**Kick-off: quadcopter with wireless charging pad**

Maintenance teams at solar farms and substations want a daily inspection flight with nobody on site. We'll supply a small quadcopter and the outdoor pad that it lands on and charges from, without bare contacts. Plan for 50 sets a year.

**Flight and charging**
- Drone up to 3.5 kg, 15 minutes in the air, recharged from flat within two hours.
- It lands up to 200 mm off its aim, and 5° off its heading. Charging starts within a minute.
- Larger drones will follow with the same receiver: 15 kg parked, 450 N in a hard landing, the receiver anywhere in a central 600 mm square.
- Wireless power stays in a licence-free industrial band.

**Site**
- Pad within 1,150 x 1,150 mm and 230 mm high; 40 kg at most, carried by two people.
- It stands on rough grass, or bolts to a vehicle floor with M10 bolts.
- Outdoors all year, air up to 40 °C, pad to IP54. The drone stands on it in the rain, so water that gets into the drone must run out.
- Supply is 230 V from an outlet with a residual-current device, 450 W at most.
- Computer, drone data link and mobile connection are on board, and run for six hours without mains.

**Service**
- One technician opens the pad unaided, and it stays open in a 15 m/s wind.
- Opening it, or breaking the site's remote stop loop, cuts the charging power. Anything that moves inside must still be testable while open.

We have machining, sheet metal, welding, finishing, plastics printing and electronics assembly within reach, and regular suppliers for castings, mouldings, composites, extrusions, rubber and catalogue parts.

# The design

The landing error rules everything. The drone comes down 200 mm off, a later one may carry its receiver anywhere in a 600 mm square, and a receiver that a 3 kg drone can carry is small. I allow a coil board of 88 mm diameter.

**Bringing the coil to the drone**

One fixed transmit coil over the whole square is simplest, but the receiver would cover 6,080 of 360,000 mm², or 1.7 % of it. An array of 170 mm coils needs 4 x 4 boards, each switched at radio frequency, with weak seams between them. A single 170 mm coil on a two-axis stage has 22 % of its area covered, wherever the drone stands. I take the stage.

At 6.78 MHz, an industrial band, I aim for 0.47 µH between the coils, 32 mm apart. That is 2π x 6.78 MHz x 0.47 µH = 20 Ω, so 2.4 A in the pad gives 48 V in the drone, and 4.6 A there carries 220 W.

The stage travels 350 mm each way. Two 16 mm rails, 816 mm apart, carry a bridge on acetal sliders, which run dry on hard-anodised aluminium. If only one rail were driven, the far slider's drag would act at 816 mm on a slider 60 mm long, and press about 14 times that drag on the ends of its bore. So one stepper with a shaft at both ends stands in the middle and drives a belt beside each rail. One slider's bore is 1 mm wider sideways, so the rails need not be exactly parallel.

Bridge and carriage weigh about 1.5 kg. Sliding at a friction of 0.3 takes 4.4 N. The motor holds 0.3 N m at 1.2 A, which on a 20-tooth pulley of 6.37 mm pitch radius is 47 N. That covers chains, belts and dirt. At 100 mm/s the longest move takes 7 s. The second axis has the same motor with a single shaft, and the same pulley.

Metal near the coil would heat up and detune it. The bridge is therefore a laminate tube, the carriage is printed nylon, and nylon screws hold the coil. Its coaxial cable runs through two drag chains.

**A deck that is also a lid**

The landing surface must pass the field, so it is phenolic laminate, 9.53 mm thick, on a welded frame of aluminium angle. With a modulus of 6 GPa and a 912 mm span, 450 N in the middle gives 0.0116 x 450 x 912² / 475,000 = 9 mm of sag. The coil's screw heads pass 11 mm below. That leaves 2 mm, of which the frame's own bending can take 1.6, so there is no room for a stiffening rib. A parked 15 kg drone bends deck and frame by less than 4 mm.

The lid weighs about 15.5 kg, too much to lift off alone, so I hinge it. Shut, its weight gives 77 N m. Two 300 N gas springs at 79 mm give at least 47, which leaves at most 30 N for the hand at the front edge. Open at 77°, where the lid has to be held, the springs give at least 52 N m, but a 15 m/s wind presses on the lid with about 162 N at 0.5 m, or 81 N m. With the lid's own 16 N m, 45 N m is left to shut it. One of the two stays that end the swing therefore has a pocket that catches the lid's pin, and has to hold about 920 N at a 49 mm lever. Each stay bracket is also screwed to the hinge wall, because the stay pulls up 41 mm outside the nearest floor screw.

Two M6 screws inside the far bar draw the lid down on a foam gasket, squeezed from 9 to 6.1 mm. Undone, they stay in the bar.

At 50 a year a moulded case would never repay its tool. The tray is one blank of 1.9 mm 5052, laser cut, folded, welded at the corners and coated. Two welded channels stiffen its floor. Louvred vents with filter drawers let air through, and labyrinth drains let water out. Boards, supplies, computer and radios stand on standoffs, 6 mm above the floor. Eight turned legs are tapped M10 right through: a levelling foot screws in below, or a vehicle's bolt takes its place.

**The drone's side**

Four 12-inch propellers stand 310 mm out, so neighbours' discs are 133 mm apart. At 7,000 rpm I expect 14 N each, 56 N in all, against 30 N of weight. Two 14.8 V, 6 Ah packs hold 178 Wh. With hover near 400 W and four fifths of the charge used, that is about 21 minutes.

The arms are 20 x 1 mm aluminium tube, clamped between two laminate plates. If one leg takes a 3 g landing, 91 N, the arm sees 92 MPa at its clamp bolt's hole, well below yield. Each leg is an upright aluminium plate under its motor, out of the coil's field. Taken as a strut 130 mm long with 50 mm⁴ and a free foot, it buckles near π² x 70,000 x 50 / (4 x 130²) = 510 N.

The receiver hangs on a post, 5 mm above the deck and 70 mm behind the middle. The camera sits 141 mm ahead. I put the marker's middle 125 mm off the pad's middle, so the camera is within 16 mm of the marker's middle when the drone hovers over the centre of the pad.

The charger loses 16 W. Its board lies on a finned sink with a sunk fan. Charging at 12 A fills 12 Ah in an hour plus the taper, and the controller ends it after 90 minutes at the latest.

**Building it and getting back in**

Supplies, boards, computer and radios screw down from above. Each rail is built aside with posts, slider, shaft and belt, then dropped on pilot pins in the floor. The bridge follows, complete but for its home switch, then cables, stays and lid. For service, the lid switch and the remote stop loop drop a relay that cuts the transmitter's mains. A hold-to-run button outside the wall powers only the motors, so the stage can be jogged with the lid open. The computer keeps running.

**Answers to the memo**

Two things called for below are not yet in the model that follows: the ground anchors and a heater for the drone's packs. The anchors keep people from harm, so the pad isn't released without them.

- Pad size: met. 1,035 x 1,002 mm over handles, aerials and rivets, 202 mm high over screw heads, against 1,150 x 1,150 and 230.
- Mass: met by estimate, pad 31 to 35 kg against 40; the standby battery, a separate case of 3 kg, is carried apart. A bare edge can slip from the fingers, so each person has a pair of handles: one pair is on the hinge side, the other on the front wall, outside the aerials.
- Drone mass: met by estimate, about 3.1 kg against 3.5.
- Landing error: met. At 200 mm and 5° the outermost leg reaches 322 x sin 50° + 200 = 447 mm, and the deck is clear to 454.
- Receiver square: 700 mm of travel against 600. The tuning is fixed, so power near the metal frame is to be tested.
- Start within a minute: 7 s of travel; the search is to be tested.
- Flight and charging times: to be tested.
- 450 N landing: to be tested, because deck and frame together use up nearly all of the 11 mm, and that sum rests on the laminate's modulus.
- Parked 15 kg: met, with about 7 mm left over the coil's screws.
- 450 W: 300/0.9 for the transmitter and about 50 W for the rest make 383 W. Both are estimates, so the draw is to be measured, and the standby battery's charger must be held to 55 W.
- Six hours without mains: 300 Wh over 35 W is 8.6 hours from a new, warm battery. Six hours take 210 Wh; whether an aged one still gives that in frost is to be tested.
- 40 °C: to be tested. About 165 W stays in the case, and 32 m³/h through the filters warms by 16 K even without sun on the deck, so the supplies may have to run below full power.
- Frost: open. Lithium packs must not be charged below 0 °C, so the drone needs a heater for them, still to be worked out.
- Licence-free band: met, 6.78 MHz; emission limits to be tested.
- IP54: to be tested.
- Rain on the drone: met for body and charger, which drain. The receiver has no drain, so polyurethane sealant closes its two cable holes, its cover with the screws, and the joint with its post; that it stays dry is to be tested. The motors are open.
- Opening alone: met by calculation, about 30 N. Open in 15 m/s: missed on grass, where a wind from the front tips the loose pad back, with 162 N x 0.68 m = 110 N m against at most 95 from its weight. There, ground anchors must hold down the front legs before the lid is opened; their pull has to be worked out for the lightest pad and tested in soft soil. Anchored or bolted down: to be tested, with a proof load on the stay and its pins. That wind drives the lid on to 82° and pulls with (81 + 49 - 10) N m / 47 mm = 2,550 N, perhaps on one stay alone; its M4 pins have to be worked out for that first.
- Stop and service jog: met by the circuit.
- Grass or vehicle: met, M10 in all eight legs. Every corner has a leg, 450 mm out both ways. With two corners bare, the pad would tip at about 300 N x 389/318 = 370 N on either, so nobody could sit there; with the legs it takes 300 N x 450/50 = 2,700 N.

design.py (build123d, millimetres) builds the pieces and their assembly, and ends with product, the parts list, where each made piece names the folder of its shop programs. Its other words: bodies: what moves as one, the first standing still; joins: how the copies of a body hold; joints: a tree, each at 0 in the pose drawn; stops: copies that meet at the end of a range; loops: pins that close a linkage; couples: gears, screws, belts and cables; followers: pushed along until they touch; cables: drawn only; order: each copy with the way it comes from, and how far; show: about six seconds of the product at work; along: threaded on before the wire is fixed; beside: lies by the product; slings: cloth or cord fast to two bodies; carries: the load of its use; yearly: how many are made in a year; spec: the ratings, loads, sizes and flows of such a product; drives: what moves each axis; tools: tool points with their payload. Part 1 of 5:

FILE: design.py
"""Wireless charging pad with a two-axis coil stage under its lid, and the quadcopter that stands on it."""
import math

from build123d import *


X, Y, UP = Vector(1, 0, 0), Vector(0, 1, 0), Vector(0, 0, 1)
SIDES = (-1, 1)
ON_BASE = (Align.CENTER, Align.CENTER, Align.MIN)
BELOW = (Align.CENTER, Align.CENTER, Align.MAX)


def grid(dx, dy):
    return [(a * dx / 2, b * dy / 2) for a in SIDES for b in SIDES]


def moved_to(place, points):
    return [(place[0] + x, place[1] + y) for x, y in points]


# Threads and fasteners
PITCH = {2: 0.4, 3: 0.5, 4: 0.7, 5: 0.8, 6: 1, 10: 1.5}
CLEAR = {2: 2.4, 3: 3.4, 4: 4.5, 5: 5.5, 6: 6.6, 10: 11}
BUTTON = {3: (5.7, 1.65, 2), 4: (7.6, 2.2, 2.5), 5: (9.5, 2.75, 3), 10: (17.5, 5.5, 6)}  # ISO 7380: head, height, key
CAP = {2: (3.8, 2, 1.5), 3: (5.5, 3, 2.5), 6: (10, 6, 5)}  # ISO 4762
COUNTERSUNK = {3: (6.72, 1.86, 2)}  # ISO 10642
LOCK_NUT = {3: (5.5, 2.4, 4), 4: (7, 3.2, 5), 5: (8, 4.7, 6.2)}  # ISO 10511: flats, hexagon, height
CLINCH = (5.4, 7.9, 2)  # M4: shank, body, height
WASHER, LOCK_WASHER, WAVE_WASHER = (9, 4.3, 0.8), (11, 6.4, 1.6), (9, 4.3, 0.5)  # ISO 7089 M4, ISO 7092 M6, DIN 137 M4
SLEEVE, SLEEVE_HOLE = (6, 4.2, 18), 6.3  # in a square tube, so that its screw clamps solid metal
STANDOFF_D, UNIT_STANDOFF_D, STANDOFF_H, STUD_L = 4.2, 7.1, 8, 10  # self-clinching: standoffs M3 and M4, studs
PILOT_D, PILOT_SHANK, PILOT_L, PILOT_HOLE = 4, 4.5, 8, (4.3, 7)  # self-clinching pin that locates a post
LEAD_IN = 0.5  # chamfer on bores and shaft ends
EDGE_BREAK = 0.3  # cut on the open edges of tray, stiffeners and trims before they are coated, and left out of their shapes
SMA_D, SMA_PITCH, SMA_FLATS = 6.35, 0.706, 8  # SMA: 1/4-36 UNS
INSERT_D, INSERT_L = 4, 5
RIVET_D, RIVET_HOLE = 3.2, 3.4
TAPPING_D, TAPPING_L, TAPPING_PILOT = 2.9, 9.5, 2.3
BOARD_T = 1.6

# Tray
LEG_H = 70  # ground to the tray's underside
TRAY, TRAY_H, SHEET, BEND_R = 960, 112, 1.9, 2
RIM, CORNER_GAP = 15, 0.5  # inward flange that carries the gasket
WALL = TRAY / 2
FLOOR, TRAY_TOP = LEG_H + SHEET, LEG_H + TRAY_H
STIFFENER, STIFFENER_X = (800, 40, 20, 2), (-140, 220)  # length, width, height, wall
LEG_OUT, LEG_MID = 450, 100
NEAR_LEGS = [(-LEG_OUT, -LEG_OUT), (LEG_MID, -LEG_OUT), (LEG_OUT, -LEG_OUT), (-LEG_OUT, LEG_MID)]
LEGS = NEAR_LEGS + [(-x, -y) for x, y in NEAR_LEGS]  # the four far legs
LEG_L, LEG_D, LEG_TIP, LEG_STRAIGHT, LEG_CHAMFER = 54, 28, 20, 30, 0.5
FOOT_D, FOOT_H, FOOT_STUD = 30, 14, 30  # levelling foot
LEG_WASHER = (50, 10.5, 3)  # spreads a knock on the leg into the floor
BAR, BAR_WALL, BAR_PLUG = 20, 2, 3  # square tubes along the hinge side and the far side
BAR_L = TRAY - 2 * BAR_PLUG
BAR_SCREW_Y, BAR_SCREW_Z = (-400, -200, 0, 200, 400), 166
HANDLE_Y, HANDLE_Z, HANDLE_SPAN, HANDLE_OUT, HANDLE_D = {-1: 141, 1: 370}, 114, 118, 32, 11  # by the wall's side: the front pair stands outside the aerials
HANDLE_PLATE, HANDLE_HOLES = (22, 38, 2), 26
HANDLE_SCREWS = [(a, s * HANDLE_Y[a] + e * HANDLE_SPAN / 2, HANDLE_Z + k * HANDLE_HOLES / 2) for a in SIDES for s in SIDES for e in SIDES for k in SIDES]
CORNER_SCREW_X, CORNER_SCREW_Z = -470, 168  # beside each end of the hinge bar
VENT_X, VENT_Z, VENT_W, VENT_T = (-387, 300), 120, 110, 1.21  # the fan's vent in the far wall lies clear of the stage's posts
VENT_LOW, VENT_HIGH = LEG_H - VENT_Z, TRAY_TOP - 3 - VENT_Z
LOUVRE, LOUVRE_PITCH, LOUVRE_MID = (58, 13, 5), 26.5, 7  # length, width, height; ends sloped for the stock tool
FAN, FAN_T, FAN_PITCH, FAN_BORE = 80, 25, 71.5, 76  # standard 80 mm fan
CASE_FAN, INVERTER_FAN = (FAN, FAN_T, FAN_PITCH, FAN_BORE, 4.3, 35), (40, 10, 32, 37.4, 3.5, 21)  # side, depth, pitch, bore, hole, hub
FAN_HOLES, FAN_DROP = grid(FAN_PITCH, FAN_PITCH), 6
FILTER_MID, FILTER_WINDOW, FILTER_STUDS = 6, (62, 68), grid(94, 88)  # behind the louvres; the studs stand outside the fan
FILTER_FRAME, FILTER_H, FILTER_LUG, FILTER_STUD_L, FILTER_MAT = 82, 10.5, (11, 3), 12, (70, 6)  # the mat is squeezed to 4
DRAWER, DRAWER_PLAY, DRAWER_GRILLE, DRAWER_GRIP = (76, 74, 5), 0.25, 1.2, (12, 30, 10)
DRAINS, DRAIN_D = [*grid(760, 700), (-40, 0)], 10  # at the floor's corners and where it sags
JOG_X, JOG_Z, JOG_HOLE = 60, 135, 12.2  # hold-to-run button, outside the far wall
JOG_HEAD, JOG_THREAD, JOG_DEPTH, JOG_BUTTON, JOG_RAISE, JOG_TRAVEL, JOG_TAB = (14, 1.5), 12, 18, 9, 0.3, 1.5, (0.5, 2.2, 5)
GLAND_D, GLAND_HOLE = 16, 16.2  # M16 x 1.5
GLANDS = [(-90, -295), (-90, -245), (-90, -195)]  # mains, remote stop loop, standby battery
PACK_HANDLE = (76, 34)  # span, reach
PACK, PACK_AT, PACK_HANDLE_Y = (260, 330, 58), (-318, -172), -42  # its depth
PACK_GROOVE = (16, 4, 2)  # round its top: from the edge, width, depth

# Lid
LID, LID_TOP, LIP = 1000, 200, 14
TRIM_W, TRIM_T, TRIM_R, TRIM_GAP = 44, 1.52, 1.6, 0.2
TRIM_SCREW_OUT, TRIM_SCREWS = 478, [208 * k for k in range(-2, 3)]
CORNER_RIVET_X, CORNER_RIVET_Z = 484, 191.5
DECK, DECK_T, DECK_RIM_T, DECK_FIELD = 982, 9.53, 6.35, 870  # rebated from below where it lies on the frame
DECK_TOP = LID_TOP - TRIM_T
DECK_UNDER = DECK_TOP - DECK_RIM_T
MARKER, MARKER_T, MARKER_X = 660, 0.1, 125
ANGLE_W, ANGLE_H, ANGLE_T = 35, 30, 4  # lid frame
ANGLE_IN = DECK / 2 - ANGLE_W
GASKET_W, GASKET_T, GASKET_IN = 10, 9, WALL - RIM + 0.5  # squeezed by a third, to 6.1
HINGE_L, HINGE_W, HINGE_T, HINGE_PIN, HINGE_ROLL, HINGE_HOLE_OUT = 762, 25, 1, 2, 25.4, 8
HINGE_KNUCKLE = HINGE_PIN + 2 * HINGE_T
HINGE_AT = Vector(-LID / 2 - HINGE_KNUCKLE / 2, 0, 183.5)
HINGE_RIVETS = [60 * k for k in range(-6, 7)]

# Locks: two screws inside the far bar draw the lid down until its keepers lie on the bar
KEEPER, KEEPER_X = (15, 50, 7.94), -0.5  # its middle, from the thread
KEEPER_Z = DECK_UNDER - ANGLE_T - KEEPER[2]
BAR_Z = KEEPER_Z - BAR / 2
LOCK_X, LOCK_Y, LOCK_L, LOCK_HOLE, LOCK_ACCESS = WALL + BAR / 2, 365, 10, 8, 12
LOCK_GROMMET = (16, 8, 2)  # flange, bore, flange's thickness: the key passes it, and the undone screw rests on it
LOCK_TURNS = (LOCK_L - LOCK_WASHER[2] - BAR_WALL) / PITCH[6]

# Two gas springs of 300 N give 59 N m on the shut lid, whose weight gives 77, and 53 N m against 16 on the open one
SPRING_L, SPRING_STROKE, SPRING_TUBE, SPRING_BODY, SPRING_ROD = 365, 150, 15, 180, 6  # 220 between the pins when shut, 361 when locked open
SPRING_END, SPRING_EYE, SPRING_EYE_T, SPRING_PIN = 16, 12, 6, 6.1
SPRING_FOOT, SPRING_HEAD = Vector(-414, 0, 122), Vector(-199, 0, 170)
SPRING_SHUT = (SPRING_HEAD - SPRING_FOOT).length

# Two slotted stays end the lid's swing, so that the springs are never pulled. In one, the pin meets a ramp at 77 degrees; the springs
# drive it on by 5 degrees into a pocket, whose seat holds the lid against a wind of 15 m/s. To shut: ease the lid, push that stay aside
LID_OPEN = 77
STAY_W, STAY_T, STAY_SLOT, STAY_SPARE = 14, 4.76, 6.3, 2
STAY_FOOT, STAY_HEAD = Vector(-453, 0, 153), Vector(-355, 0, 168)  # their tails pass under the deck; locked, they stand clear of the rim and its gasket
STAY_SHUT = (STAY_HEAD - STAY_FOOT).length
STAY_OPEN = (HINGE_AT + (STAY_HEAD - HINGE_AT).rotate(Axis.Y, -LID_OPEN) - STAY_FOOT).length
BUSH_COLLAR, BUSH_COLLAR_D, BUSH_D, BUSH_JOURNAL, BUSH_BORE = 5, 12, 5.95, 6.5, 4.2  # the screw clamps the bush; eye or stay turns on its journal
STAY_RAMP, STAY_HOOK = (4, 6), 1  # along and across the slot; the seat's undercut
STAY_RAMP_START = STAY_OPEN - (STAY_SLOT - BUSH_D) / 2 * math.hypot(*STAY_RAMP) / STAY_RAMP[1]
STAY_LOCKED = math.hypot(STAY_RAMP_START + STAY_RAMP[0], STAY_RAMP[1])
STAY_Y = ANGLE_IN - BUSH_COLLAR - BUSH_JOURNAL / 2
STAY_BRACKET_X, STAY_BRACKET_TOE, STAY_BRACKET_HEAD, STAY_BRACKET_T = (-6, 94), 14, 7, KEEPER[2]  # from the spring's pin
STAY_BRACKET_HOLES, STAY_BRACKET_THREAD, STAY_BRACKET_WASHER = (2, 86), 7.5, (20, 4.3, 1.5)
STAY_TAIL_Z, STAY_TAIL_W, STAY_TAIL_OVER, STAY_TAIL_CORNER = 168, 15, 8, 4  # the bracket's tail is screwed to the hinge wall, which takes the stay's pull and push
STAY_TAIL_THREAD, STAY_TAIL_RELIEF = 9.5, 9  # that screw's head lies in a hole in the back of the hinge bar

# Coil stage
TRAVEL = 350  # each way from the middle, to the buffers
RAIL_D, RAIL_Y, RAIL_Z, RAIL_FIT, RAIL_SEAT = 16, 408, 118, 16.1, 30  # its ends stop on the floors of the posts' seats
POST_X, POST_W, POST_T, POST_TOP, POST_CORNER, POST_SCREW_X = 405, 40, 25, 131, 5, 12
SHAFT_D, SHAFT_Z, SHAFT_IN, SHAFT_PASS, FLAT, FLAT_L = 5, 100, 47, 12, 0.5, 10
BEARING_D, BEARING_W, BEARING_RING, BEARING_SEAT = 16, 5, 8.5, 15.99  # 625, in a seat M7
TENSION = 6  # length of the idlers' slots
MOTOR, MOTOR_L, MOTOR_PITCH, MOTOR_PILOT, MOTOR_SHAFT = 42.3, 40, 31, 22, 24  # NEMA 17
MOTOR_HOLES = [(a * MOTOR_PITCH / 2, b * MOTOR_PITCH / 2) for a in SIDES for b in SIDES]
MOTOR_BRACKET_W, MOTOR_BRACKET_FOOT, MOTOR_BRACKET_HOLES = 50, 28, [(s * 17, 18) for s in SIDES]
COUPLING_D, COUPLING_L, COUPLING_SCREW, COUPLING_CHAMFER = 15, 24, 7, 0.5
TEETH, BELT_PITCH, BELT_W, BELT_BACK, BELT_LAND, BELT_TOOTH = 20, 2, 6, 0.38, 0.25, 0.7  # GT2
PITCH_R = TEETH * BELT_PITCH / (2 * math.pi)
PULLEY_D, PULLEY_HUB, PULLEY_FACE, IDLER_L = 16, 7, 7, 11
PULLEY_MID = PULLEY_HUB + 1 + PULLEY_FACE / 2
X_BELT_Y = RAIL_Y + POST_T / 2 + IDLER_L / 2
SHAFT_L = X_BELT_Y + PULLEY_MID + 0.5 - SHAFT_IN
BRIDGE, BRIDGE_WALL, BRIDGE_Z, BRIDGE_L, BRIDGE_SCREWS = 20, 2, 148, 872, (412, 428)
PLATE_T = 4.76
PLATE_TOP = BRIDGE_Z - BRIDGE / 2
PLATE_UNDER = PLATE_TOP - PLATE_T
SLIDER_L, SLIDER_IN, SLIDER_OUT, SLIDER_BORE, SLIDER_FLOAT = 60, 23, 29, 16.2, 1
SLIDER_LOW, SLIDER_HIGH = SHAFT_Z + PITCH_R + BELT_BACK - RAIL_Z, PLATE_UNDER - RAIL_Z
SLIDER_HOLES = [(s * 22, y) for s in SIDES for y in (-13, 20)]
TRANSIT_L, TRANSIT_HEAD, TRANSIT_GAP = 20, (13, 5), 1
BUFFER_T, RAIL_BUFFER_D, BRIDGE_BUFFER = 5, 23, 28
CLAMP, CLAMP_HOLES, CLAMP_GROOVE, CLAMP_TEETH = (16.8, 22, 6), 13, (7, 0.6), (1.2, 1.4)  # groove and tooth gaps: width, depth
CLAMP_GAPS = [(k + 0.5) * BELT_PITCH for k in range(-4, 4)]
Y_BELT_X, Y_MOTOR_Y, Y_IDLER_Y, Y_BELT_Z = 53, 369, -371, 151.5
Y_SLIDER, Y_SLIDER_LOW, Y_SLIDER_PLAY = 50, -14.3, 0.3
CARRIAGE_HOLES = [(a * 17.5, b * 17.5) for a in SIDES for b in SIDES]
CARRIAGE_Z = (BRIDGE + Y_SLIDER_PLAY) / 2
COIL, COIL_CORNER = 170, 45  # at the ends of its travel it passes 5 inside the gas springs and 10 inside the stays
COIL_Z, COIL_SPOKE = 174, 44  # its screws pass 11 under the deck, which with its frame sags up to 4 under a drone of 15 kg and up to 10.7 under a landing of 450 N
COIL_SOCKET, COIL_SOCKET_PINS = (-36, -36), grid(5.08, 5.08)  # beside the bridge, in line with the chain
COIL_SOCKET_H, COIL_PLUG_NUT, COIL_PLUG_OUT, COIL_PLUG_L = 9.5, (5.5, 13), 18, 15  # from the board: socket, the plug's nut, its cable; its ferrule
PLATE_IN = TRAVEL + Y_SLIDER / 2 + BUFFER_T
SHELF_X, SHELF_L, SHELF_T = (-106, -28), 730, 3
TIE_X, TIE_HOLE, TIE, TIES = -95, 4, (2.5, 1), [120 * k - 300 for k in range(6)]  # they hold the Y motor's cable on the shelf's edge
SHELF_HOLES, SHELF_SINK = [(x, 357) for x in (-92, -58)], 7  # countersunk, as the Y chain slides over them
CHAIN_W, CHAIN_H, CHAIN_LINK, CHAIN_STRAIGHT, CHAIN_WALL = 20, 12, 20, 410, 2
CHAIN_SPACER = (6, 3.2, 10)  # under the idler plate: headroom for the X chain
X_CHAIN_R, Y_CHAIN_R = (PLATE_UNDER - CHAIN_SPACER[2] - FLOOR - CHAIN_H) / 2, 25
X_CHAIN_Y, X_CHAIN_END, Y_CHAIN_X, Y_CHAIN_END, CHAIN_HOLE = -340, -60, -30, -20, 8
SWITCH, SWITCH_BELOW, SWITCH_PITCH = (19.8, 10.2, 6.4), 2.9, 9.5
LEVER, LEVER_AT, LEVER_SLOPE, LEVER_TRAVEL = (16, 0.3, 3.6), (-8.6, 7.6), 12.5, 10.5
SWITCH_PRESSED = 8.7  # from its screws, at the buffer: it is set in its plate's slots to switch 0.8 sooner, and has 1.2 of overtravel
SWITCH_PLATE = [(-31.5, -11), (-9.5, -11), (-9.5, -4.5), (10, -4.5), (10, 6), (-31.5, 6)]
SWITCH_PLATE_HOLES, SWITCH_SETTING = [(-16, -2.5), (-25, -2.5)], 4
X_SWITCH_X, X_SWITCH_Z = TRAVEL + SLIDER_L / 2 + SWITCH_PRESSED, 110.75
Y_SWITCH_X, Y_SWITCH_Y = -24.5, -(TRAVEL + Y_SLIDER / 2 + SWITCH_PRESSED)
LID_SWITCH, LID_SWITCH_TOP, LID_SWITCH_PITCH = (49, 24, 17.5), 8, 25.4  # basic switch, size Z; heights count from its screws
PLUNGER_D, PLUNGER_BUSH, PLUNGER_FREE, PLUNGER_PRESSED = 8, (12, 16.3), 22.2, 19.2  # it switches at 21.8 and has 5.5 of overtravel, so it needs no setting
LID_SWITCH_X, LID_SWITCH_Z = ANGLE_IN + (ANGLE_T + LID_SWITCH[2]) / 2, DECK_UNDER - ANGLE_H - PLUNGER_PRESSED
SWITCH_BRACKET_W, SWITCH_BRACKET_T, SWITCH_BRACKET_R, SWITCH_BRACKET_FOOT, SWITCH_BRACKET_HOLES = 80, 2.28, 2.5, 22, [(s * 32, -12) for s in SIDES]

# Electrics: size, place, and the holes in their ears, by which they stand on standoffs above the wet
EAR, EAR_T, EAR_OUT = 14, 1.5, 6
MAIN_SUPPLY, MAIN_SUPPLY_AT, MAIN_SUPPLY_HOLES = (215, 115, 30), (0, 250), grid(150, 115 + 2 * EAR_OUT)
AUX_SUPPLY, AUX_SUPPLY_AT, AUX_SUPPLY_HOLES = (129, 97, 30), (0, 110), grid(105, 97 + 2 * EAR_OUT)
COMPUTER, COMPUTER_AT, COMPUTER_HOLES = (140, 190, 48), (-270, 200), grid(140 + 2 * EAR_OUT, 100)
RADIO, RADIO_AT, RADIO_HOLES = (75, 85, 25), [(340, 220), (340, -200)], [(0, s * (85 / 2 + EAR_OUT)) for s in SIDES]
LINE_FILTER, LINE_FILTER_AT, LINE_FILTER_HOLES = (80, 50, 35), (50, -285), [(0, s * (50 / 2 + EAR_OUT)) for s in SIDES]
RELAY, RELAY_AT, RELAY_HOLES = (52, 34, 32), (140, 20), [(0, s * (34 / 2 + EAR_OUT)) for s in SIDES]
RADIO_PORT, RADIO_PORT_Y, AERIAL_Y, AERIAL_Z = 8, 28, 55, 93  # two aerials a radio, outside the far wall; they unscrew for carrying
AERIAL_D, AERIAL_OUT, AERIAL_L, AERIAL_HOLE, AERIAL_SOCKET_L = 9, 32, 90, 6.5, (12, 9)  # the socket's length inside and outside
EARTH_AT, BOND_AT, BOND_Z = (-30, -262), (-455, 415), 170  # studs for the mains earth and the lid's strap; the strap's screw in the lid
MOTION_BOARD, MOTION_BOARD_AT, MOTION_BOARD_HOLES = (120, 90), (-260, -100), grid(110, 80) + [(-5, s * 27) for s in SIDES]
INVERTER, INVERTER_AT, INVERTER_HOLES = (150, 100), (70, -130), grid(140, 90) + [(s * 70, 4) for s in SIDES]
INVERTER_SINK, INVERTER_SINK_AT, INVERTER_SINK_HOLES = (80, 32, 26), (10, 30), [(-32, 0), (32, 0)]
BALUN, BALUN_AT, BALUN_PINS = (30, 30, 18), (-43, -17.5), grid(20, 10)
SINK_BASE, SINK_FIN = 5, 2
COVER, COVER_FLANGE = (190, 120, 44), 20
COVER_HOLES = grid(160, COVER[1] + COVER_FLANGE + 4)
INVERTER_FAN_HOLES = moved_to(INVERTER_SINK_AT, grid(INVERTER_FAN[2], INVERTER_FAN[2]))
BOARD_Z = LEG_H + STANDOFF_H
SADDLE = (28, 6, 21)
SADDLES = {0: [(227.5, -230), (227.5, -80), (220, 130), (260, 70), (264, -90), (-360, 200)], 90: [(-200, 325), (100, 325), (340, -40), (0, -20)]}  # by their turn

# Drone; its heights count from the soles of its legs
DRONE_AT, HEADING = Vector(-18, -54, DECK_TOP + MARKER_T), -2
ARM_ANGLES = (45, 135, 225, 315)  # the first and last point forward, and have red mounts
PROP_ANGLES = (48, 7, 54, 38)
ARM_D, ARM_WALL, ARM_Z, ARM_ROOT, ARM_END, ROTOR_R = 20, 1, 155, 77, 276, 310
ARM_CLAMP, ARM_CLAMP_GAP, ARM_CLAMP_HOLES = (40, 33, 14), 1, [*grid(26, 26.4), (0, 0)]  # the middle bolt pins the tube
ARM_CLAMP_R = ARM_ROOT + ARM_CLAMP[0] / 2
BODY_BACK, BODY_NOSE, BODY_W, BODY_CORNER, BODY_PLATE_T = -94, 164, 92, 18, 3
BODY_LOW, BODY_HIGH = ARM_Z - ARM_CLAMP[2], ARM_Z + ARM_CLAMP[2]
BELLY = BODY_LOW - BODY_PLATE_T
SHELL_IN, SHELL_WALL, SHELL_FLOOR, NOSE_BOLTS = 4, 1.6, 1.5, [(148, -30), (148, 30)]
MOUNT_COLLAR, MOUNT_W, MOUNT_H, MOUNT_BOLTS = (-55, -32), 28, 30, (-50, -39)  # from the motor's axis
MOUNT_PLATE_W, MOUNT_PLATE_END, MOUNT_PLATE_Z, MOUNT_BORE, MOUNT_WIRE, MOUNT_RELIEF = 38, 29, (-5, 1), 20.1, (5, 4.3, 6), 9
MOUNT_SLIT = (2, 1)  # above the arm's axis, width: the two bolts squeeze the collar on the tube
ROTOR_D, ROTOR_H, ROTOR_STATOR, ROTOR_HOLES = 35, 31, 28, [(-12.5, 0), (12.5, 0), (0, -9.5), (0, 9.5)]
PROP_HUB, PROP_HUB_T, PROP_SCREW_R = 22, 5, 6
BLADE = [(10, 9, 12, 3.5), (24, 17, 24, 2.6), (50, 29, 20, 2), (85, 27, 13, 1.6), (120, 19, 9, 1.2), (144, 11, 7, 0.9), (152.5, 4, 6, 0.7)]  # radius, chord, pitch angle, thickness
DRONE_LEG_T, DRONE_LEG_H, DRONE_LEG_SOLE, DRONE_LEG_TOP, DRONE_LEG_R, DRONE_LEG_LEAN = 3.04, 133, 20, 25, 312, 46.5
DRONE_LEG_HOLES = [(-44.5 + s * 5.5, 127) for s in SIDES]
LEG_BRACKET, LEG_BRACKET_W = [(-65, -15), (-65, -20), (-54, -34), (-30, -34), (-26, -24), (-26, -15)], 14
BATTERY, BATTERY_X, BATTERY_CAP, BATTERY_PAD = (135, 45, 51), -15.5, 18, (128, 88, 4)
BATTERY_Z = BODY_HIGH + BODY_PLATE_T + BATTERY_PAD[2]
PACK_PLUG, PACK_PLUG_Y, PACK_PLUG_Z, PACK_PLUG_PITCH = (16, 8), 10, ARM_Z + 2, 7.2  # XT60
PACK_PLUG_X, PACK_PLUG_L, PACK_SOCKET_L = BODY_BACK + SHELL_IN - 2, 10, 14
STRAP_X, STRAP_W, STRAP_T, STRAP_LAP = 6.5, 25, 1.2, (8, 16)  # its doubled end: below the packs' top, length
GNSS, GNSS_X = (70, 54, 16), 105
CHARGER, CHARGER_X, CHARGER_SINK_H, CHARGER_HOUSING_H, CHARGER_HOLES = 76, 22, 22, 17, grid(62, 62)
CHARGER_Z = BELLY - CHARGER_HOUSING_H
CHARGER_BOARD, THERMAL_PAD_T, CHARGER_WIRE_X, CHARGER_COAX = 70, 0.5, 33, (-16, 8)
CHARGER_SOCKETS = {"coax": (-26, CHARGER_COAX[0]), "output": (CHARGER_WIRE_X - CHARGER_X, 0)}
CHARGER_TRIMMERS = (5.2, 15)  # volts and amperes, turned through the housing's wall
CHARGER_CONTROL, CHARGER_WIRE_HOLE, COLLAR_H = (20, 31), 10, 6  # a collar keeps water in the tub out of the charger
CHARGER_FAN_POCKET, CHARGER_FAN_Z = (41, 30), 11  # the fan lies sunk in the fins and blows on the base
JOINT_D, JOINT_DEPTH = 5, 1.5  # room under a soldered lead
POWER_BOARD, POWER_BOARD_X, POWER_BOARD_HOLES, POWER_BOARD_RISE = (48, 76), -2, grid(38, 38), 9
POWER_SOCKETS = {"pack": (-12, 10), "controller": (18, 9), "charger": (9, 0), "autopilot": (0, 17), "sensor": (0, -17),
                 "cells": (-17, 33), "control": (17, 33), "fan": (18, -33)}
TAP_NOTCH, TAP_Y = (4, 6), 24  # in the tub's tail, for the packs' balance leads
LEAD_PITCH, LEAD_HOLE = 5.5, {1: 1.7, 1.5: 2, 2.5: 2.7}  # from plus to minus; by the wire's section
ESC, ESC_AT = (30, 15, 6), [(x, s * y) for x, y in ((52, 15), (-46, 22)) for s in SIDES]
AUTOPILOT, AUTOPILOT_X, CAMERA, CAMERA_X, LENS_D = (48, 44, 15), 98, 22, 141, 12
RECEIVER_X, RECEIVER_D, RECEIVER_Z, RECEIVER_COVER_T, RECEIVER_H, RECEIVER_WALL = -70, 97, 5, 4, 16, 2.5
RECEIVER_CAP, RECEIVER_BOARD, RECEIVER_SCREW_R = 66, 88, 22
RECEIVER_SOCKETS = {"coax": (8, -8), "sensor": (-7, 7)}
RECEIVER_SCREWS = [(RECEIVER_SCREW_R * math.cos(math.radians(a)), RECEIVER_SCREW_R * math.sin(math.radians(a))) for a in (30, 150, 270)]
STEM_D, STEM_FOOT_D, STEM_FOOT_SCREW, STEM_FLANGE, STEM_SCREW_Y = 19, 28, 9.5, (22, 42, 7), 15
STEM_Z = RECEIVER_Z + RECEIVER_COVER_T + RECEIVER_H
BRIDGE_X, CARRIAGE_Y = -88, -52  # the coil stands under the receiver


def at(point, way=UP, x=None):
    """A place whose z points along way."""
    return Location(Plane(Vector(point), x_dir=x, z_dir=way))


def turned(angle):
    return Location((0, 0, 0), (0, 0, angle))


def folded(plane, path, t, r):
    """The section of a strip t thick, on the left of a path with square corners, bent at r inside."""
    points = [Vector(*p) for p in path]
    left = [UP.cross((b - a).normalized()) for a, b in zip(points, points[1:])]
    other = [p + (a + b) * t for p, a, b in zip(points, [Vector(), *left], [*left, Vector()])]
    with BuildSketch(plane) as section:
        Polygon(*[(p.X, p.Y) for p in points + other[::-1]], align=None)
        for k in range(1, len(points) - 1):
            radii = (r + t, r) if left[k - 1].cross(left[k]).Z > 0 else (r, r + t)
            for corner, radius in zip((points[k], other[k]), radii):
                fillet(section.vertices().sort_by_distance(corner)[0], radius)
    return section.sketch


def tapped(d, depth):
    """A blind tapped hole below z = 0: the thread, the tap drill three pitches deeper, and its point."""
    core, end = (d - PITCH[d]) / 2, depth + 3 * PITCH[d]
    with BuildPart() as hole:
        with BuildSketch(Plane.XZ):
            Polygon((0, 0), (0, -end - core / math.tan(math.radians(59))), (core, -end), (core, -depth), (d / 2, -depth), (d / 2, 0), align=None)
        revolve(axis=Axis.Z)
    return hole.part


def flat_plate(length, width, t, corner, holes=(), d=CLEAR[3]):
    with BuildPart() as plate:
        with BuildSketch():
            RectangleRounded(length, width, corner) if corner else Rectangle(length, width)
            if holes:
                with Locations(*holes):
                    Circle(d / 2, mode=Mode.SUBTRACT)
        extrude(amount=t)
    return plate.part


def ring(outer, inner, t, holes=(), d=CLEAR[3]):
    with BuildPart() as disc:
        with BuildSketch():
            Circle(outer / 2)
            if inner:
                Circle(inner / 2, mode=Mode.SUBTRACT)
            if holes:
                with Locations(*holes):
                    Circle(d / 2, mode=Mode.SUBTRACT)
        extrude(amount=t)
    return disc.part


# ---------------------------------------------------------------- Tray

POST_SCREWS = [(a * POST_X + k * POST_SCREW_X, b * RAIL_Y) for a in SIDES for b in SIDES for k in SIDES]
STAY_BRACKET_Y = ANGLE_IN + STAY_BRACKET_T / 2
STAY_BRACKET_SCREWS = [(SPRING_FOOT.X + x, s * STAY_BRACKET_Y) for s in SIDES for x in STAY_BRACKET_HOLES]
STAY_TAIL_SCREWS = [at((-WALL, s * STAY_BRACKET_Y, STAY_TAIL_Z), -X) for s in SIDES]
PILOTS = grid(2 * POST_X, 2 * RAIL_Y)
SWITCH_BRACKET_STUDS = [(LID_SWITCH_X + y, x) for x, y in SWITCH_BRACKET_HOLES]
BRACKET_STUDS = moved_to((-POST_X, MOTOR_L / 2), MOTOR_BRACKET_HOLES) + SWITCH_BRACKET_STUDS + moved_to(INVERTER_AT, COVER_HOLES)
UNIT_SCREWS = (moved_to(MAIN_SUPPLY_AT, MAIN_SUPPLY_HOLES) + moved_to(COMPUTER_AT, COMPUTER_HOLES) + moved_to(LINE_FILTER_AT, LINE_FILTER_HOLES)
               + moved_to(AUX_SUPPLY_AT, AUX_SUPPLY_HOLES) + moved_to(RELAY_AT, RELAY_HOLES) + [p for place in RADIO_AT for p in moved_to(place, RADIO_HOLES)])
AERIALS = [at((WALL, y + s * AERIAL_Y, AERIAL_Z), X, UP) for _, y in RADIO_AT for s in SIDES]
JOG = at((JOG_X, WALL, JOG_Z), Y, X)
CORNER_SCREWS = [at((CORNER_SCREW_X, s * WALL, CORNER_SCREW_Z), Y * s) for s in SIDES]
VENTS = [at((x, s * WALL, VENT_Z), Y * s, X * -s) for x, s in zip(VENT_X, SIDES)]
VENT_STUD_HOLES = moved_to((0, FILTER_MID), FILTER_STUDS)
X_CHAIN_SCREW = (X_CHAIN_END + CHAIN_HOLE, X_CHAIN_Y)
STANDOFFS = moved_to(MOTION_BOARD_AT, MOTION_BOARD_HOLES) + moved_to(INVERTER_AT, INVERTER_HOLES)
FLOOR_HOLES = [(CLEAR[10], LEGS), (CLEAR[5], POST_SCREWS), (CLEAR[4], STAY_BRACKET_SCREWS), (GLAND_HOLE, GLANDS), (DRAIN_D, DRAINS),
               (4, [*BRACKET_STUDS, EARTH_AT, BOND_AT]), (3, [X_CHAIN_SCREW]), (PILOT_SHANK, PILOTS), (STANDOFF_D, STANDOFFS), (UNIT_STANDOFF_D, UNIT_SCREWS)]


TRAY_RELIEF = SHEET + BEND_R + 0.5
LAPPING_WALL = (WALL, WALL, WALL - TRAY_RELIEF)  # half lengths of the wall, its rim and its lower bend
BUTTING_WALL = (WALL - SHEET - CORNER_GAP, WALL - RIM - CORNER_GAP, WALL - RIM - SHEET)  # the punch must pass between the other rims


def tray_wall(half, rim_half, bend_half):
    """The wall at +y, with its two bends and the corner reliefs."""
    with BuildPart() as wall:
        extrude(folded(Plane.YZ, [(WALL - TRAY_RELIEF, 0), (WALL, 0), (WALL, TRAY_H), (WALL - RIM, TRAY_H)], SHEET, BEND_R), amount=half, both=True)
        for end, z in ((bend_half, 0), (rim_half, TRAY_H)):
            with Locations(*[(s * (end + RIM), WALL, z) for s in SIDES]):
                Box(2 * RIM, 2 * RIM + 1, 2 * TRAY_RELIEF, mode=Mode.SUBTRACT)
        if half - bend_half > 2 * TRAY_RELIEF:  # an ear covers the long relief
            with Locations(*[(s * (half + bend_half + SHEET) / 2, WALL - SHEET / 2, 1) for s in SIDES]):
                Box(half - bend_half - SHEET, SHEET, TRAY_RELIEF, align=ON_BASE)
    return wall.part


def make_tray():
    """Floor, four walls and their rim from one blank. The corners are welded shut and ground, but drawn with their gaps"""
    with BuildPart() as tray:
        Box(TRAY - 2 * TRAY_RELIEF, TRAY - 2 * TRAY_RELIEF, SHEET, align=ON_BASE)
        for start, sizes in ((0, LAPPING_WALL), (90, BUTTING_WALL)):
            with PolarLocations(0, 2, start):
                add(tray_wall(*sizes))
        with BuildSketch():
            for d, points in FLOOR_HOLES:
                with Locations(*points):
                    Circle(d / 2)
        extrude(amount=SHEET, mode=Mode.SUBTRACT)
        with Locations(*[at((s * WALL, y, BAR_SCREW_Z - LEG_H), X) for s in SIDES for y in BAR_SCREW_Y]):
            Hole(CLINCH[0] / 2, SHEET)
        with Locations(*[at((a * WALL, y, z - LEG_H), X) for a, y, z in HANDLE_SCREWS]):
            Hole(CLEAR[5] / 2, SHEET)
        with Locations((0, 0, -LEG_H)):
            for d, places in ((AERIAL_HOLE, AERIALS), (JOG_HOLE, [JOG]), (CLEAR[4], CORNER_SCREWS + STAY_TAIL_SCREWS)):
                with Locations(*places):
                    Hole(d / 2, SHEET)
            with Locations(*VENTS):
                with Locations((0, FILTER_MID, -SHEET)):
                    add(flat_plate(*FILTER_WINDOW, SHEET, 3), mode=Mode.SUBTRACT)
                with Locations(*VENT_STUD_HOLES):
                    Hole(CLEAR[4] / 2, SHEET)
    return tray.part


def make_stiffener():
    length, width, height, wall = STIFFENER
    with BuildPart() as channel:
        Box(length, width, height, align=ON_BASE)
        with Locations((0, 0, wall)):
            Box(length, width - 2 * wall, height, align=ON_BASE, mode=Mode.SUBTRACT)
    return channel.part


LEG_PROFILE = [(LEG_TIP / 2 - LEG_CHAMFER, 0), (LEG_TIP / 2, LEG_CHAMFER), (LEG_TIP / 2, LEG_L - LEG_STRAIGHT - 10),
               (LEG_D / 2, LEG_L - LEG_STRAIGHT), (LEG_D / 2, LEG_L - LEG_CHAMFER), (LEG_D / 2 - LEG_CHAMFER, LEG_L)]


def make_leg():
    """Tapped M10 through: the foot below, the tray's screw or a vehicle's bolt above."""
    with BuildPart() as leg:
        with BuildSketch(Plane.XZ):
            Polygon((5, 0), *LEG_PROFILE, (5, LEG_L), align=None)
        revolve(axis=Axis.Z)
    return leg.part


def square_bar(length, side, wall):
    with BuildPart() as bar:
        with BuildSketch(Plane.XZ):
            Rectangle(side, side)
            Rectangle(side - 2 * wall, side - 2 * wall, mode=Mode.SUBTRACT)
        extrude(amount=length / 2, both=True)
    return bar.part


def side_bar(out):
    """out: the side, along x, that faces away from the tray."""
    with BuildPart() as bar:
        add(square_bar(BAR_L, BAR, BAR_WALL))
        with Locations(*[at((out * BAR / 2, y, BAR_SCREW_Z - BAR_Z), X * out) for y in BAR_SCREW_Y]):
            CounterBoreHole(CLEAR[4] / 2, SLEEVE_HOLE / 2, BAR_WALL)
    return bar.part


def make_hinge_bar():
    with BuildPart() as bar:
        add(side_bar(-1))
        with Locations(*[at((-BAR / 2, y, HINGE_AT.Z - HINGE_HOLE_OUT - BAR_Z), X) for y in HINGE_RIVETS]):
            Hole(RIVET_HOLE / 2, 2 * BAR_WALL)
        with Locations(*[at((BAR / 2, s * STAY_BRACKET_Y, STAY_TAIL_Z - BAR_Z), X) for s in SIDES]):
            Hole(STAY_TAIL_RELIEF / 2, BAR_WALL)
    return bar.part


def make_lock_bar():
    with BuildPart() as bar:
        add(side_bar(1))
        with Locations(*[at((0, s * LOCK_Y, -BAR / 2), -UP) for s in SIDES]):
            CounterBoreHole(LOCK_HOLE / 2, LOCK_ACCESS / 2, BAR_WALL)
    return bar.part


def louvre(z):
    """The room under a hood that is open toward -y."""
    length, width, height = LOUVRE
    with BuildPart() as hood:
        with BuildSketch(Plane.YZ):
            Polygon((-width / 2, z), (width / 2, z), (-width / 2, z + height), align=None)
        extrude(amount=length / 2, both=True)
        with BuildSketch(Plane.XZ):
            Polygon((-length / 2, z), (length / 2, z), (length / 2 - height, z + height), (height - length / 2, z + height), align=None)
        extrude(amount=width, both=True, mode=Mode.INTERSECT)
    return hood.part


LOUVRES = [(0, LOUVRE_MID + k * LOUVRE_PITCH) for k in (-1, 0, 1)]


def make_vent_plate():
    with BuildPart() as plate:
        with Locations((0, (VENT_LOW + VENT_HIGH) / 2)):
            Box(VENT_W, VENT_HIGH - VENT_LOW, VENT_T, align=ON_BASE)
        with Locations(*VENT_STUD_HOLES):
            Hole(2)  # flush clinch studs M4
        with Locations(*LOUVRES):
            add(louvre(VENT_T))
            add(louvre(0), mode=Mode.SUBTRACT)
    return plate.part


def make_filter_frame():
    """A channel against the wall, open toward +x for the drawer; the fan screws to its back, low enough to clear the lid's frame."""
    (length, width, t), (lug, lug_t) = DRAWER, FILTER_LUG
    with BuildPart() as frame:
        with Locations((0, FAN_DROP / 2)):
            add(flat_plate(FILTER_FRAME, FILTER_FRAME + FAN_DROP, FILTER_H, 1))
        with BuildSketch():
            with Locations(*[(0, y) for _, y in FILTER_STUDS[:2]]):
                SlotCenterToCenter(2 * FILTER_STUDS[-1][0], lug)
        extrude(amount=lug_t)
        with Locations((-length / 2, 0)):
            Box(FILTER_FRAME, width + 2 * DRAWER_PLAY, t + 2 * DRAWER_PLAY, align=(Align.MIN, Align.CENTER, Align.MIN), mode=Mode.SUBTRACT)
        with Locations((0, FAN_DROP, FILTER_H)):
            Hole(FAN_BORE / 2 - 1, FILTER_H - t - 2 * DRAWER_PLAY)
        for d, points in ((CLEAR[4], FILTER_STUDS), (INSERT_D, moved_to((0, FAN_DROP), FAN_HOLES))):
            with Locations(*points):
                Hole(d / 2)
    return frame.part


def make_filter_drawer():
    """The mat lies in it against a grille, and presses on the wall; it pulls out along the wall by its grip."""
    (length, width, t), side = DRAWER, FILTER_MAT[0]
    with BuildPart() as drawer:
        add(flat_plate(length, width, t, 2))
        with Locations((length / 2 + DRAWER_GRIP[0], 0)):
            Box(*DRAWER_GRIP[:2], t, align=(Align.MAX, Align.CENTER, Align.MIN))
            Box(3, *DRAWER_GRIP[1:], align=(Align.MAX, Align.CENTER, Align.MIN))
        Box(side + 0.2, side + 0.2, t - DRAWER_GRILLE, align=ON_BASE, mode=Mode.SUBTRACT)
        with BuildSketch():
            with GridLocations(17, 17, 4, 4):
                Rectangle(15, 15)
        extrude(amount=t, mode=Mode.SUBTRACT)
    return drawer.part


def make_filter_mat():
    return flat_plate(FILTER_MAT[0], *FILTER_MAT, 0)


def make_gasket():
    """Soft closed-cell EPDM; four strips lie end to side round the rim."""
    return flat_plate(2 * GASKET_IN + GASKET_W, GASKET_W, GASKET_T, 0)


STAY_BRACKET_PINS = [(pin.X - SPRING_FOOT.X, pin.Z - FLOOR) for pin in (SPRING_FOOT, STAY_FOOT)]
STAY_TAIL_HOLE = (SHEET - WALL - SPRING_FOOT.X, STAY_TAIL_Z - FLOOR, STAY_BRACKET_T / 2)


def make_stay_bracket():
    """It stands on its edge, y = 0, and leans back over the leg's washer to the stay's pin; its tail rises behind the lid's frame and lies on the hinge wall."""
    (back, front), (x, y), head = STAY_BRACKET_X, STAY_BRACKET_PINS[1], STAY_BRACKET_HEAD
    wall, top = STAY_TAIL_HOLE[0], STAY_TAIL_HOLE[1] + STAY_TAIL_OVER
    with BuildPart() as bracket:
        with BuildSketch() as outline:
            Polygon((back, 0), (front, 0), (front, STAY_BRACKET_TOE), (3 * head, 3 * STAY_BRACKET_TOE), (x + head, y + head), (wall + STAY_TAIL_W, y + head),
                    (wall + STAY_TAIL_W, top), (wall, top), (wall, y), (back, STAY_BRACKET_TOE), align=None)
            fillet(outline.vertices().filter_by_position(Axis.X, x, front + 1).filter_by_position(Axis.Y, 1, top), 6)
            fillet(outline.vertices().filter_by_position(Axis.X, wall - 1, x), STAY_TAIL_CORNER)
        extrude(amount=STAY_BRACKET_T)
        with Locations(*STAY_BRACKET_PINS):
            Hole(2)  # M4
        with Locations(*[at((x, 0, STAY_BRACKET_T / 2), -Y) for x in STAY_BRACKET_HOLES]):
            add(tapped(4, STAY_BRACKET_THREAD), mode=Mode.SUBTRACT)
        with Locations(at(STAY_TAIL_HOLE, -X)):
            add(tapped(4, STAY_TAIL_THREAD), mode=Mode.SUBTRACT)
    return bracket.part


def stay_outline(end):
    """It turns on the bracket's pin, at the origin; the lid's pin runs in its slot as far as end."""
    start = STAY_SHUT - STAY_SPARE
    with BuildSketch() as outline:
        SlotCenterPoint((end / 2, 0), (end, 0), STAY_W)
        SlotCenterPoint(((start + end) / 2, 0), (end, 0), STAY_SLOT, mode=Mode.SUBTRACT)
        Circle(STAY_SLOT / 2, mode=Mode.SUBTRACT)
    return outline.sketch


def make_stay():
    with BuildPart() as stay:
        extrude(stay_outline(STAY_LOCKED), amount=STAY_T)
    return stay.part


def stay_pocket(by):
    """Round the way of the pin's centre: up the ramp, and back into the seat."""
    along, across = STAY_RAMP
    with BuildSketch() as pocket:
        Polygon(*moved_to((STAY_RAMP_START, 0), [(0, 0), (along, across), (-STAY_HOOK, across)]), align=None)
        offset(amount=by)
    return pocket.sketch


def make_locking_stay():
    with BuildPart() as stay:
        with BuildSketch():
            add(stay_outline(STAY_RAMP_START))
            add(stay_pocket(STAY_W / 2))
            SlotCenterPoint((STAY_RAMP_START - STAY_W, 0), (STAY_RAMP_START, 0), STAY_SLOT, mode=Mode.SUBTRACT)
            add(stay_pocket(STAY_SLOT / 2), mode=Mode.SUBTRACT)
        extrude(amount=STAY_T)
    return stay.part


BUSH_PROFILE = [(BUSH_D / 2 - 0.3, BUSH_COLLAR + BUSH_JOURNAL), (BUSH_D / 2, BUSH_COLLAR + BUSH_JOURNAL - 0.3), (BUSH_D / 2, BUSH_COLLAR),
                (BUSH_COLLAR_D / 2, BUSH_COLLAR), (BUSH_COLLAR_D / 2, 0)]


def make_stay_bush():
    with BuildPart() as bush:
        with BuildSketch(Plane.XZ):
            Polygon((BUSH_BORE / 2, 0), *BUSH_PROFILE[::-1], (BUSH_BORE / 2, BUSH_COLLAR + BUSH_JOURNAL), align=None)
        revolve(axis=Axis.Z)
    return bush.part


def make_switch_bracket():
    height, t = LID_SWITCH_Z - FLOOR, SWITCH_BRACKET_T
    with BuildPart() as bracket:
        extrude(folded(Plane.YZ, [(t - SWITCH_BRACKET_FOOT, 0), (t, 0), (t, height + LID_SWITCH_TOP)], t, SWITCH_BRACKET_R), amount=SWITCH_BRACKET_W / 2, both=True)
        with Locations(*SWITCH_BRACKET_HOLES, *[at((s * LID_SWITCH_PITCH / 2, 0, height), Y) for s in SIDES]):
            Hole(CLEAR[4] / 2)
    return bracket.part


def make_inverter_cover():
    """A flanged shield; its fan blows down on the heat sink, and air and cables leave at the open ends."""
    length, width, height = COVER
    out, w = width / 2 + COVER_FLANGE, width / 2 - SHEET
    with BuildPart() as cover:
        extrude(folded(Plane.YZ, [(-out, 0), (-w, 0), (-w, height - SHEET), (w, height - SHEET), (w, 0), (out, 0)], SHEET, BEND_R), amount=length / 2, both=True)
        for d, points in ((CLEAR[4], COVER_HOLES), (CLEAR[3], INVERTER_FAN_HOLES), (INVERTER_FAN[3], [INVERTER_SINK_AT])):
            with Locations(*points):
                Hole(d / 2)
    return cover.part


def fin_outline(width, height, fins):
    """The section of a heat sink: its base on 0, the fins up."""
    pitch = (width - SINK_FIN) / (fins - 1)
    points = [(-width / 2, 0), (width / 2, 0), (width / 2, height)]
    for k in range(fins - 1):
        u = width / 2 - SINK_FIN - k * pitch
        points += [(u, height), (u, SINK_BASE), (u - pitch + SINK_FIN, SINK_BASE), (u - pitch + SINK_FIN, height)]
    return points + [(-width / 2, height)]


def heat_sink(length, outline, holes):
    with BuildPart() as sink:
        with BuildSketch(Plane.YZ):
            Polygon(*outline, align=None)
        extrude(amount=length / 2, both=True)
        with Locations(*holes):
            Hole(1.5)  # M3
    return sink.part


INVERTER_SINK_OUTLINE = fin_outline(INVERTER_SINK[1], INVERTER_SINK[2], 4)


def make_inverter_heat_sink():
    return heat_sink(INVERTER_SINK[0], INVERTER_SINK_OUTLINE, INVERTER_SINK_HOLES)


def make_inverter_pad():
    """It insulates the sink from the transistors' heat vias."""
    return flat_plate(*INVERTER_SINK[:2], THERMAL_PAD_T, 0, INVERTER_SINK_HOLES)


def make_inverter_board():
    with BuildPart() as board:
        add(flat_plate(*INVERTER, BOARD_T, 3, INVERTER_HOLES + moved_to(INVERTER_SINK_AT, INVERTER_SINK_HOLES), 3.2))
        with Locations(*moved_to(BALUN_AT, BALUN_PINS)):
            Hole(LEAD_HOLE[1] / 2)
    return board.part


def make_motion_board():
    return flat_plate(*MOTION_BOARD, BOARD_T, 3, MOTION_BOARD_HOLES, 3.2)


# ---------------------------------------------------------------- Lid

DECK_SCREWS = [p for k in TRIM_SCREWS for s in SIDES for p in ((k, s * TRIM_SCREW_OUT), (s * TRIM_SCREW_OUT, k))]


def make_deck():
    with BuildPart() as deck:
        add(flat_plate(DECK, DECK, DECK_RIM_T, 3, DECK_SCREWS, 5))
        Box(DECK_FIELD, DECK_FIELD, DECK_T - DECK_RIM_T, align=BELOW)
    return deck.part


def make_marker():
    return flat_plate(MARKER, MARKER, MARKER_T, 0)

def make_side_trim():
    """Its lip, at y = 0, runs on under the end trims' tabs."""
    top = LID / 2 - TRIM_W - TRIM_GAP
    with BuildPart() as trim:
        extrude(folded(Plane.YZ, [(TRIM_W, 0), (0, 0), (0, -LIP)], TRIM_T, TRIM_R), amount=top, both=True)
        with BuildSketch(Plane.XZ):
            with Locations((0, -LIP)):
                Rectangle(2 * CORNER_RIVET_X + 16, LIP - TRIM_T - TRIM_R - 0.5, align=(Align.CENTER, Align.MIN))
        extrude(amount=-TRIM_T)
        with Locations(*[(x, LID / 2 - TRIM_T - TRIM_SCREW_OUT) for x in TRIM_SCREWS]):
            Hole(CLEAR[4] / 2)
        with Locations(*[at((s * CORNER_RIVET_X, 0, CORNER_RIVET_Z - LID_TOP), Y) for s in SIDES]):
            Hole(RIVET_HOLE / 2)
    return trim.part


def make_end_trim():
    """A lip at y = 0, and a tab at each end that closes the corner."""
    bend, end = TRIM_T + TRIM_R, LID / 2
    with BuildPart() as trim:
        extrude(folded(Plane.YZ, [(TRIM_W, 0), (0, 0), (0, -LIP)], TRIM_T, TRIM_R), amount=end - bend - 0.5, both=True)
        extrude(folded(Plane.XZ.offset(-TRIM_W), [(end, -LIP), (end, 0), (-end, 0), (-end, -LIP)], TRIM_T, TRIM_R), amount=TRIM_W - bend - 0.5, dir=-Y)
        with Locations(*[(s * (end - TRIM_T / 2), TRIM_W / 2, -LIP) for s in SIDES]):
            Box(TRIM_T, TRIM_W, LIP - bend - 0.5, align=ON_BASE)
        with Locations(*[(x, end - TRIM_SCREW_OUT) for x in TRIM_SCREWS]):
            Hole(CLEAR[4] / 2)
        with Locations(at((0, end - CORNER_RIVET_X, CORNER_RIVET_Z - LID_TOP), X)):
            Hole(RIVET_HOLE / 2)
    return trim.part


def make_hinge_trim():
    with BuildPart() as trim:
        add(make_end_trim())
        with Locations(*[at((x, 0, HINGE_AT.Z + HINGE_HOLE_OUT - LID_TOP), Y) for x in HINGE_RIVETS]):
            Hole(RIVET_HOLE / 2, TRIM_T)
    return trim.part


def frame_angle(holes):
    """Mitred angle, upside down: the leg along y bears the deck, the leg along z hangs into the tray and has the holes."""
    with BuildPart() as angle:
        with BuildSketch(Plane.YZ):
            Polygon((0, 0), (ANGLE_W, 0), (ANGLE_W, ANGLE_T), (ANGLE_T, ANGLE_T), (ANGLE_T, ANGLE_H), (0, ANGLE_H), align=None)
        extrude(amount=DECK / 2, both=True)
        with BuildSketch():
            Polygon((-ANGLE_IN, 0), (ANGLE_IN, 0), (ANGLE_IN + ANGLE_W, ANGLE_W), (-ANGLE_IN - ANGLE_W, ANGLE_W), align=None)
        extrude(amount=ANGLE_H, mode=Mode.INTERSECT)
        with Locations(*[(x, TRIM_SCREW_OUT - ANGLE_IN) for x in TRIM_SCREWS], *[at(p, Y) for p in holes]):
            Hole(2)  # M4
    return angle.part


END_ANGLE_HOLES = [(-BOND_AT[1], 0, DECK_UNDER - BOND_Z)]  # for the earth strap
SIDE_ANGLE_HOLES = [(s * pin.X, 0, DECK_UNDER - pin.Z) for pin in (SPRING_HEAD, STAY_HEAD) for s in SIDES]  # one piece serves both sides


def make_end_angle():
    return frame_angle(END_ANGLE_HOLES)


def make_side_angle():
    return frame_angle(SIDE_ANGLE_HOLES)


def make_keeper():
    with BuildPart() as keeper:
        with Locations((KEEPER_X, 0)):
            add(flat_plate(*KEEPER, 2))
        Hole(3)  # M6
    return keeper.part


# ---------------------------------------------------------------- Coil stage

POST_H, POST_RAIL, POST_SHAFT = POST_TOP - FLOOR, RAIL_Z - FLOOR, SHAFT_Z - FLOOR
POST_THREAD, SLIDER_THREAD, CLAMP_THREAD, SWITCH_THREAD, Y_SLIDER_THREAD = 12, 12.5, 7, 6.5, 14
POST_SWITCH_HOLES = [(POST_X - X_SWITCH_X + y, X_SWITCH_Z - FLOOR + x) for x, y in SWITCH_PLATE_HOLES]
RAIL_END = POST_X - POST_W / 2 + RAIL_SEAT


def lead_in(d):
    """The chamfer at the mouth of a bore below z = 0."""
    with BuildPart() as mouth:
        Cone(d / 2, d / 2 + LEAD_IN, LEAD_IN, align=BELOW)
    return mouth.part


def make_rail():
    with BuildPart() as rail:
        Cylinder(RAIL_D / 2, 2 * RAIL_END)
        chamfer(rail.edges().filter_by(GeomType.CIRCLE), LEAD_IN)
    return rail.part


def rail_post():
    with BuildPart() as post:
        Box(POST_W, POST_T, POST_H, align=ON_BASE)
        fillet(post.edges().filter_by(Axis.Y).group_by(Axis.Z)[-1], POST_CORNER)
        with Locations(at((POST_W / 2, 0, POST_RAIL), X)):
            Hole(RAIL_FIT / 2, RAIL_SEAT)
            add(lead_in(RAIL_FIT), mode=Mode.SUBTRACT)
        Hole(PILOT_HOLE[0] / 2, PILOT_HOLE[1])
        with Locations((0, 0, POST_H)):
            Hole(2.5, POST_H - POST_RAIL)  # M5 set screw on the rail
        with Locations(*[at((s * POST_SCREW_X, 0, 0), -UP) for s in SIDES]):
            add(tapped(5, POST_THREAD), mode=Mode.SUBTRACT)
    return post.part


def make_drive_post():
    """A bearing seat in each face, so that one piece serves both rails; the home switch's plate goes on +y."""
    with BuildPart() as post:
        add(rail_post())
        with Locations(*[at((0, s * POST_T / 2, POST_SHAFT), Y * s) for s in SIDES]):
            CounterBoreHole(SHAFT_PASS / 2, BEARING_SEAT / 2, BEARING_W)
            add(lead_in(BEARING_SEAT), mode=Mode.SUBTRACT)
        with Locations(*[at((x, POST_T / 2, z), Y) for x, z in POST_SWITCH_HOLES]):
            add(tapped(3, SWITCH_THREAD), mode=Mode.SUBTRACT)
    return post.part


def make_idler_post():
    with BuildPart() as post:
        add(rail_post())
        with BuildSketch(Plane.XZ):
            with Locations((0, POST_SHAFT)):
                SlotCenterToCenter(TENSION, CLEAR[5])
        extrude(amount=POST_T, both=True, mode=Mode.SUBTRACT)
    return post.part


SLIDER_CLAMP_HOLES = [(0, X_BELT_Y - RAIL_Y + s * CLAMP_HOLES / 2) for s in SIDES]
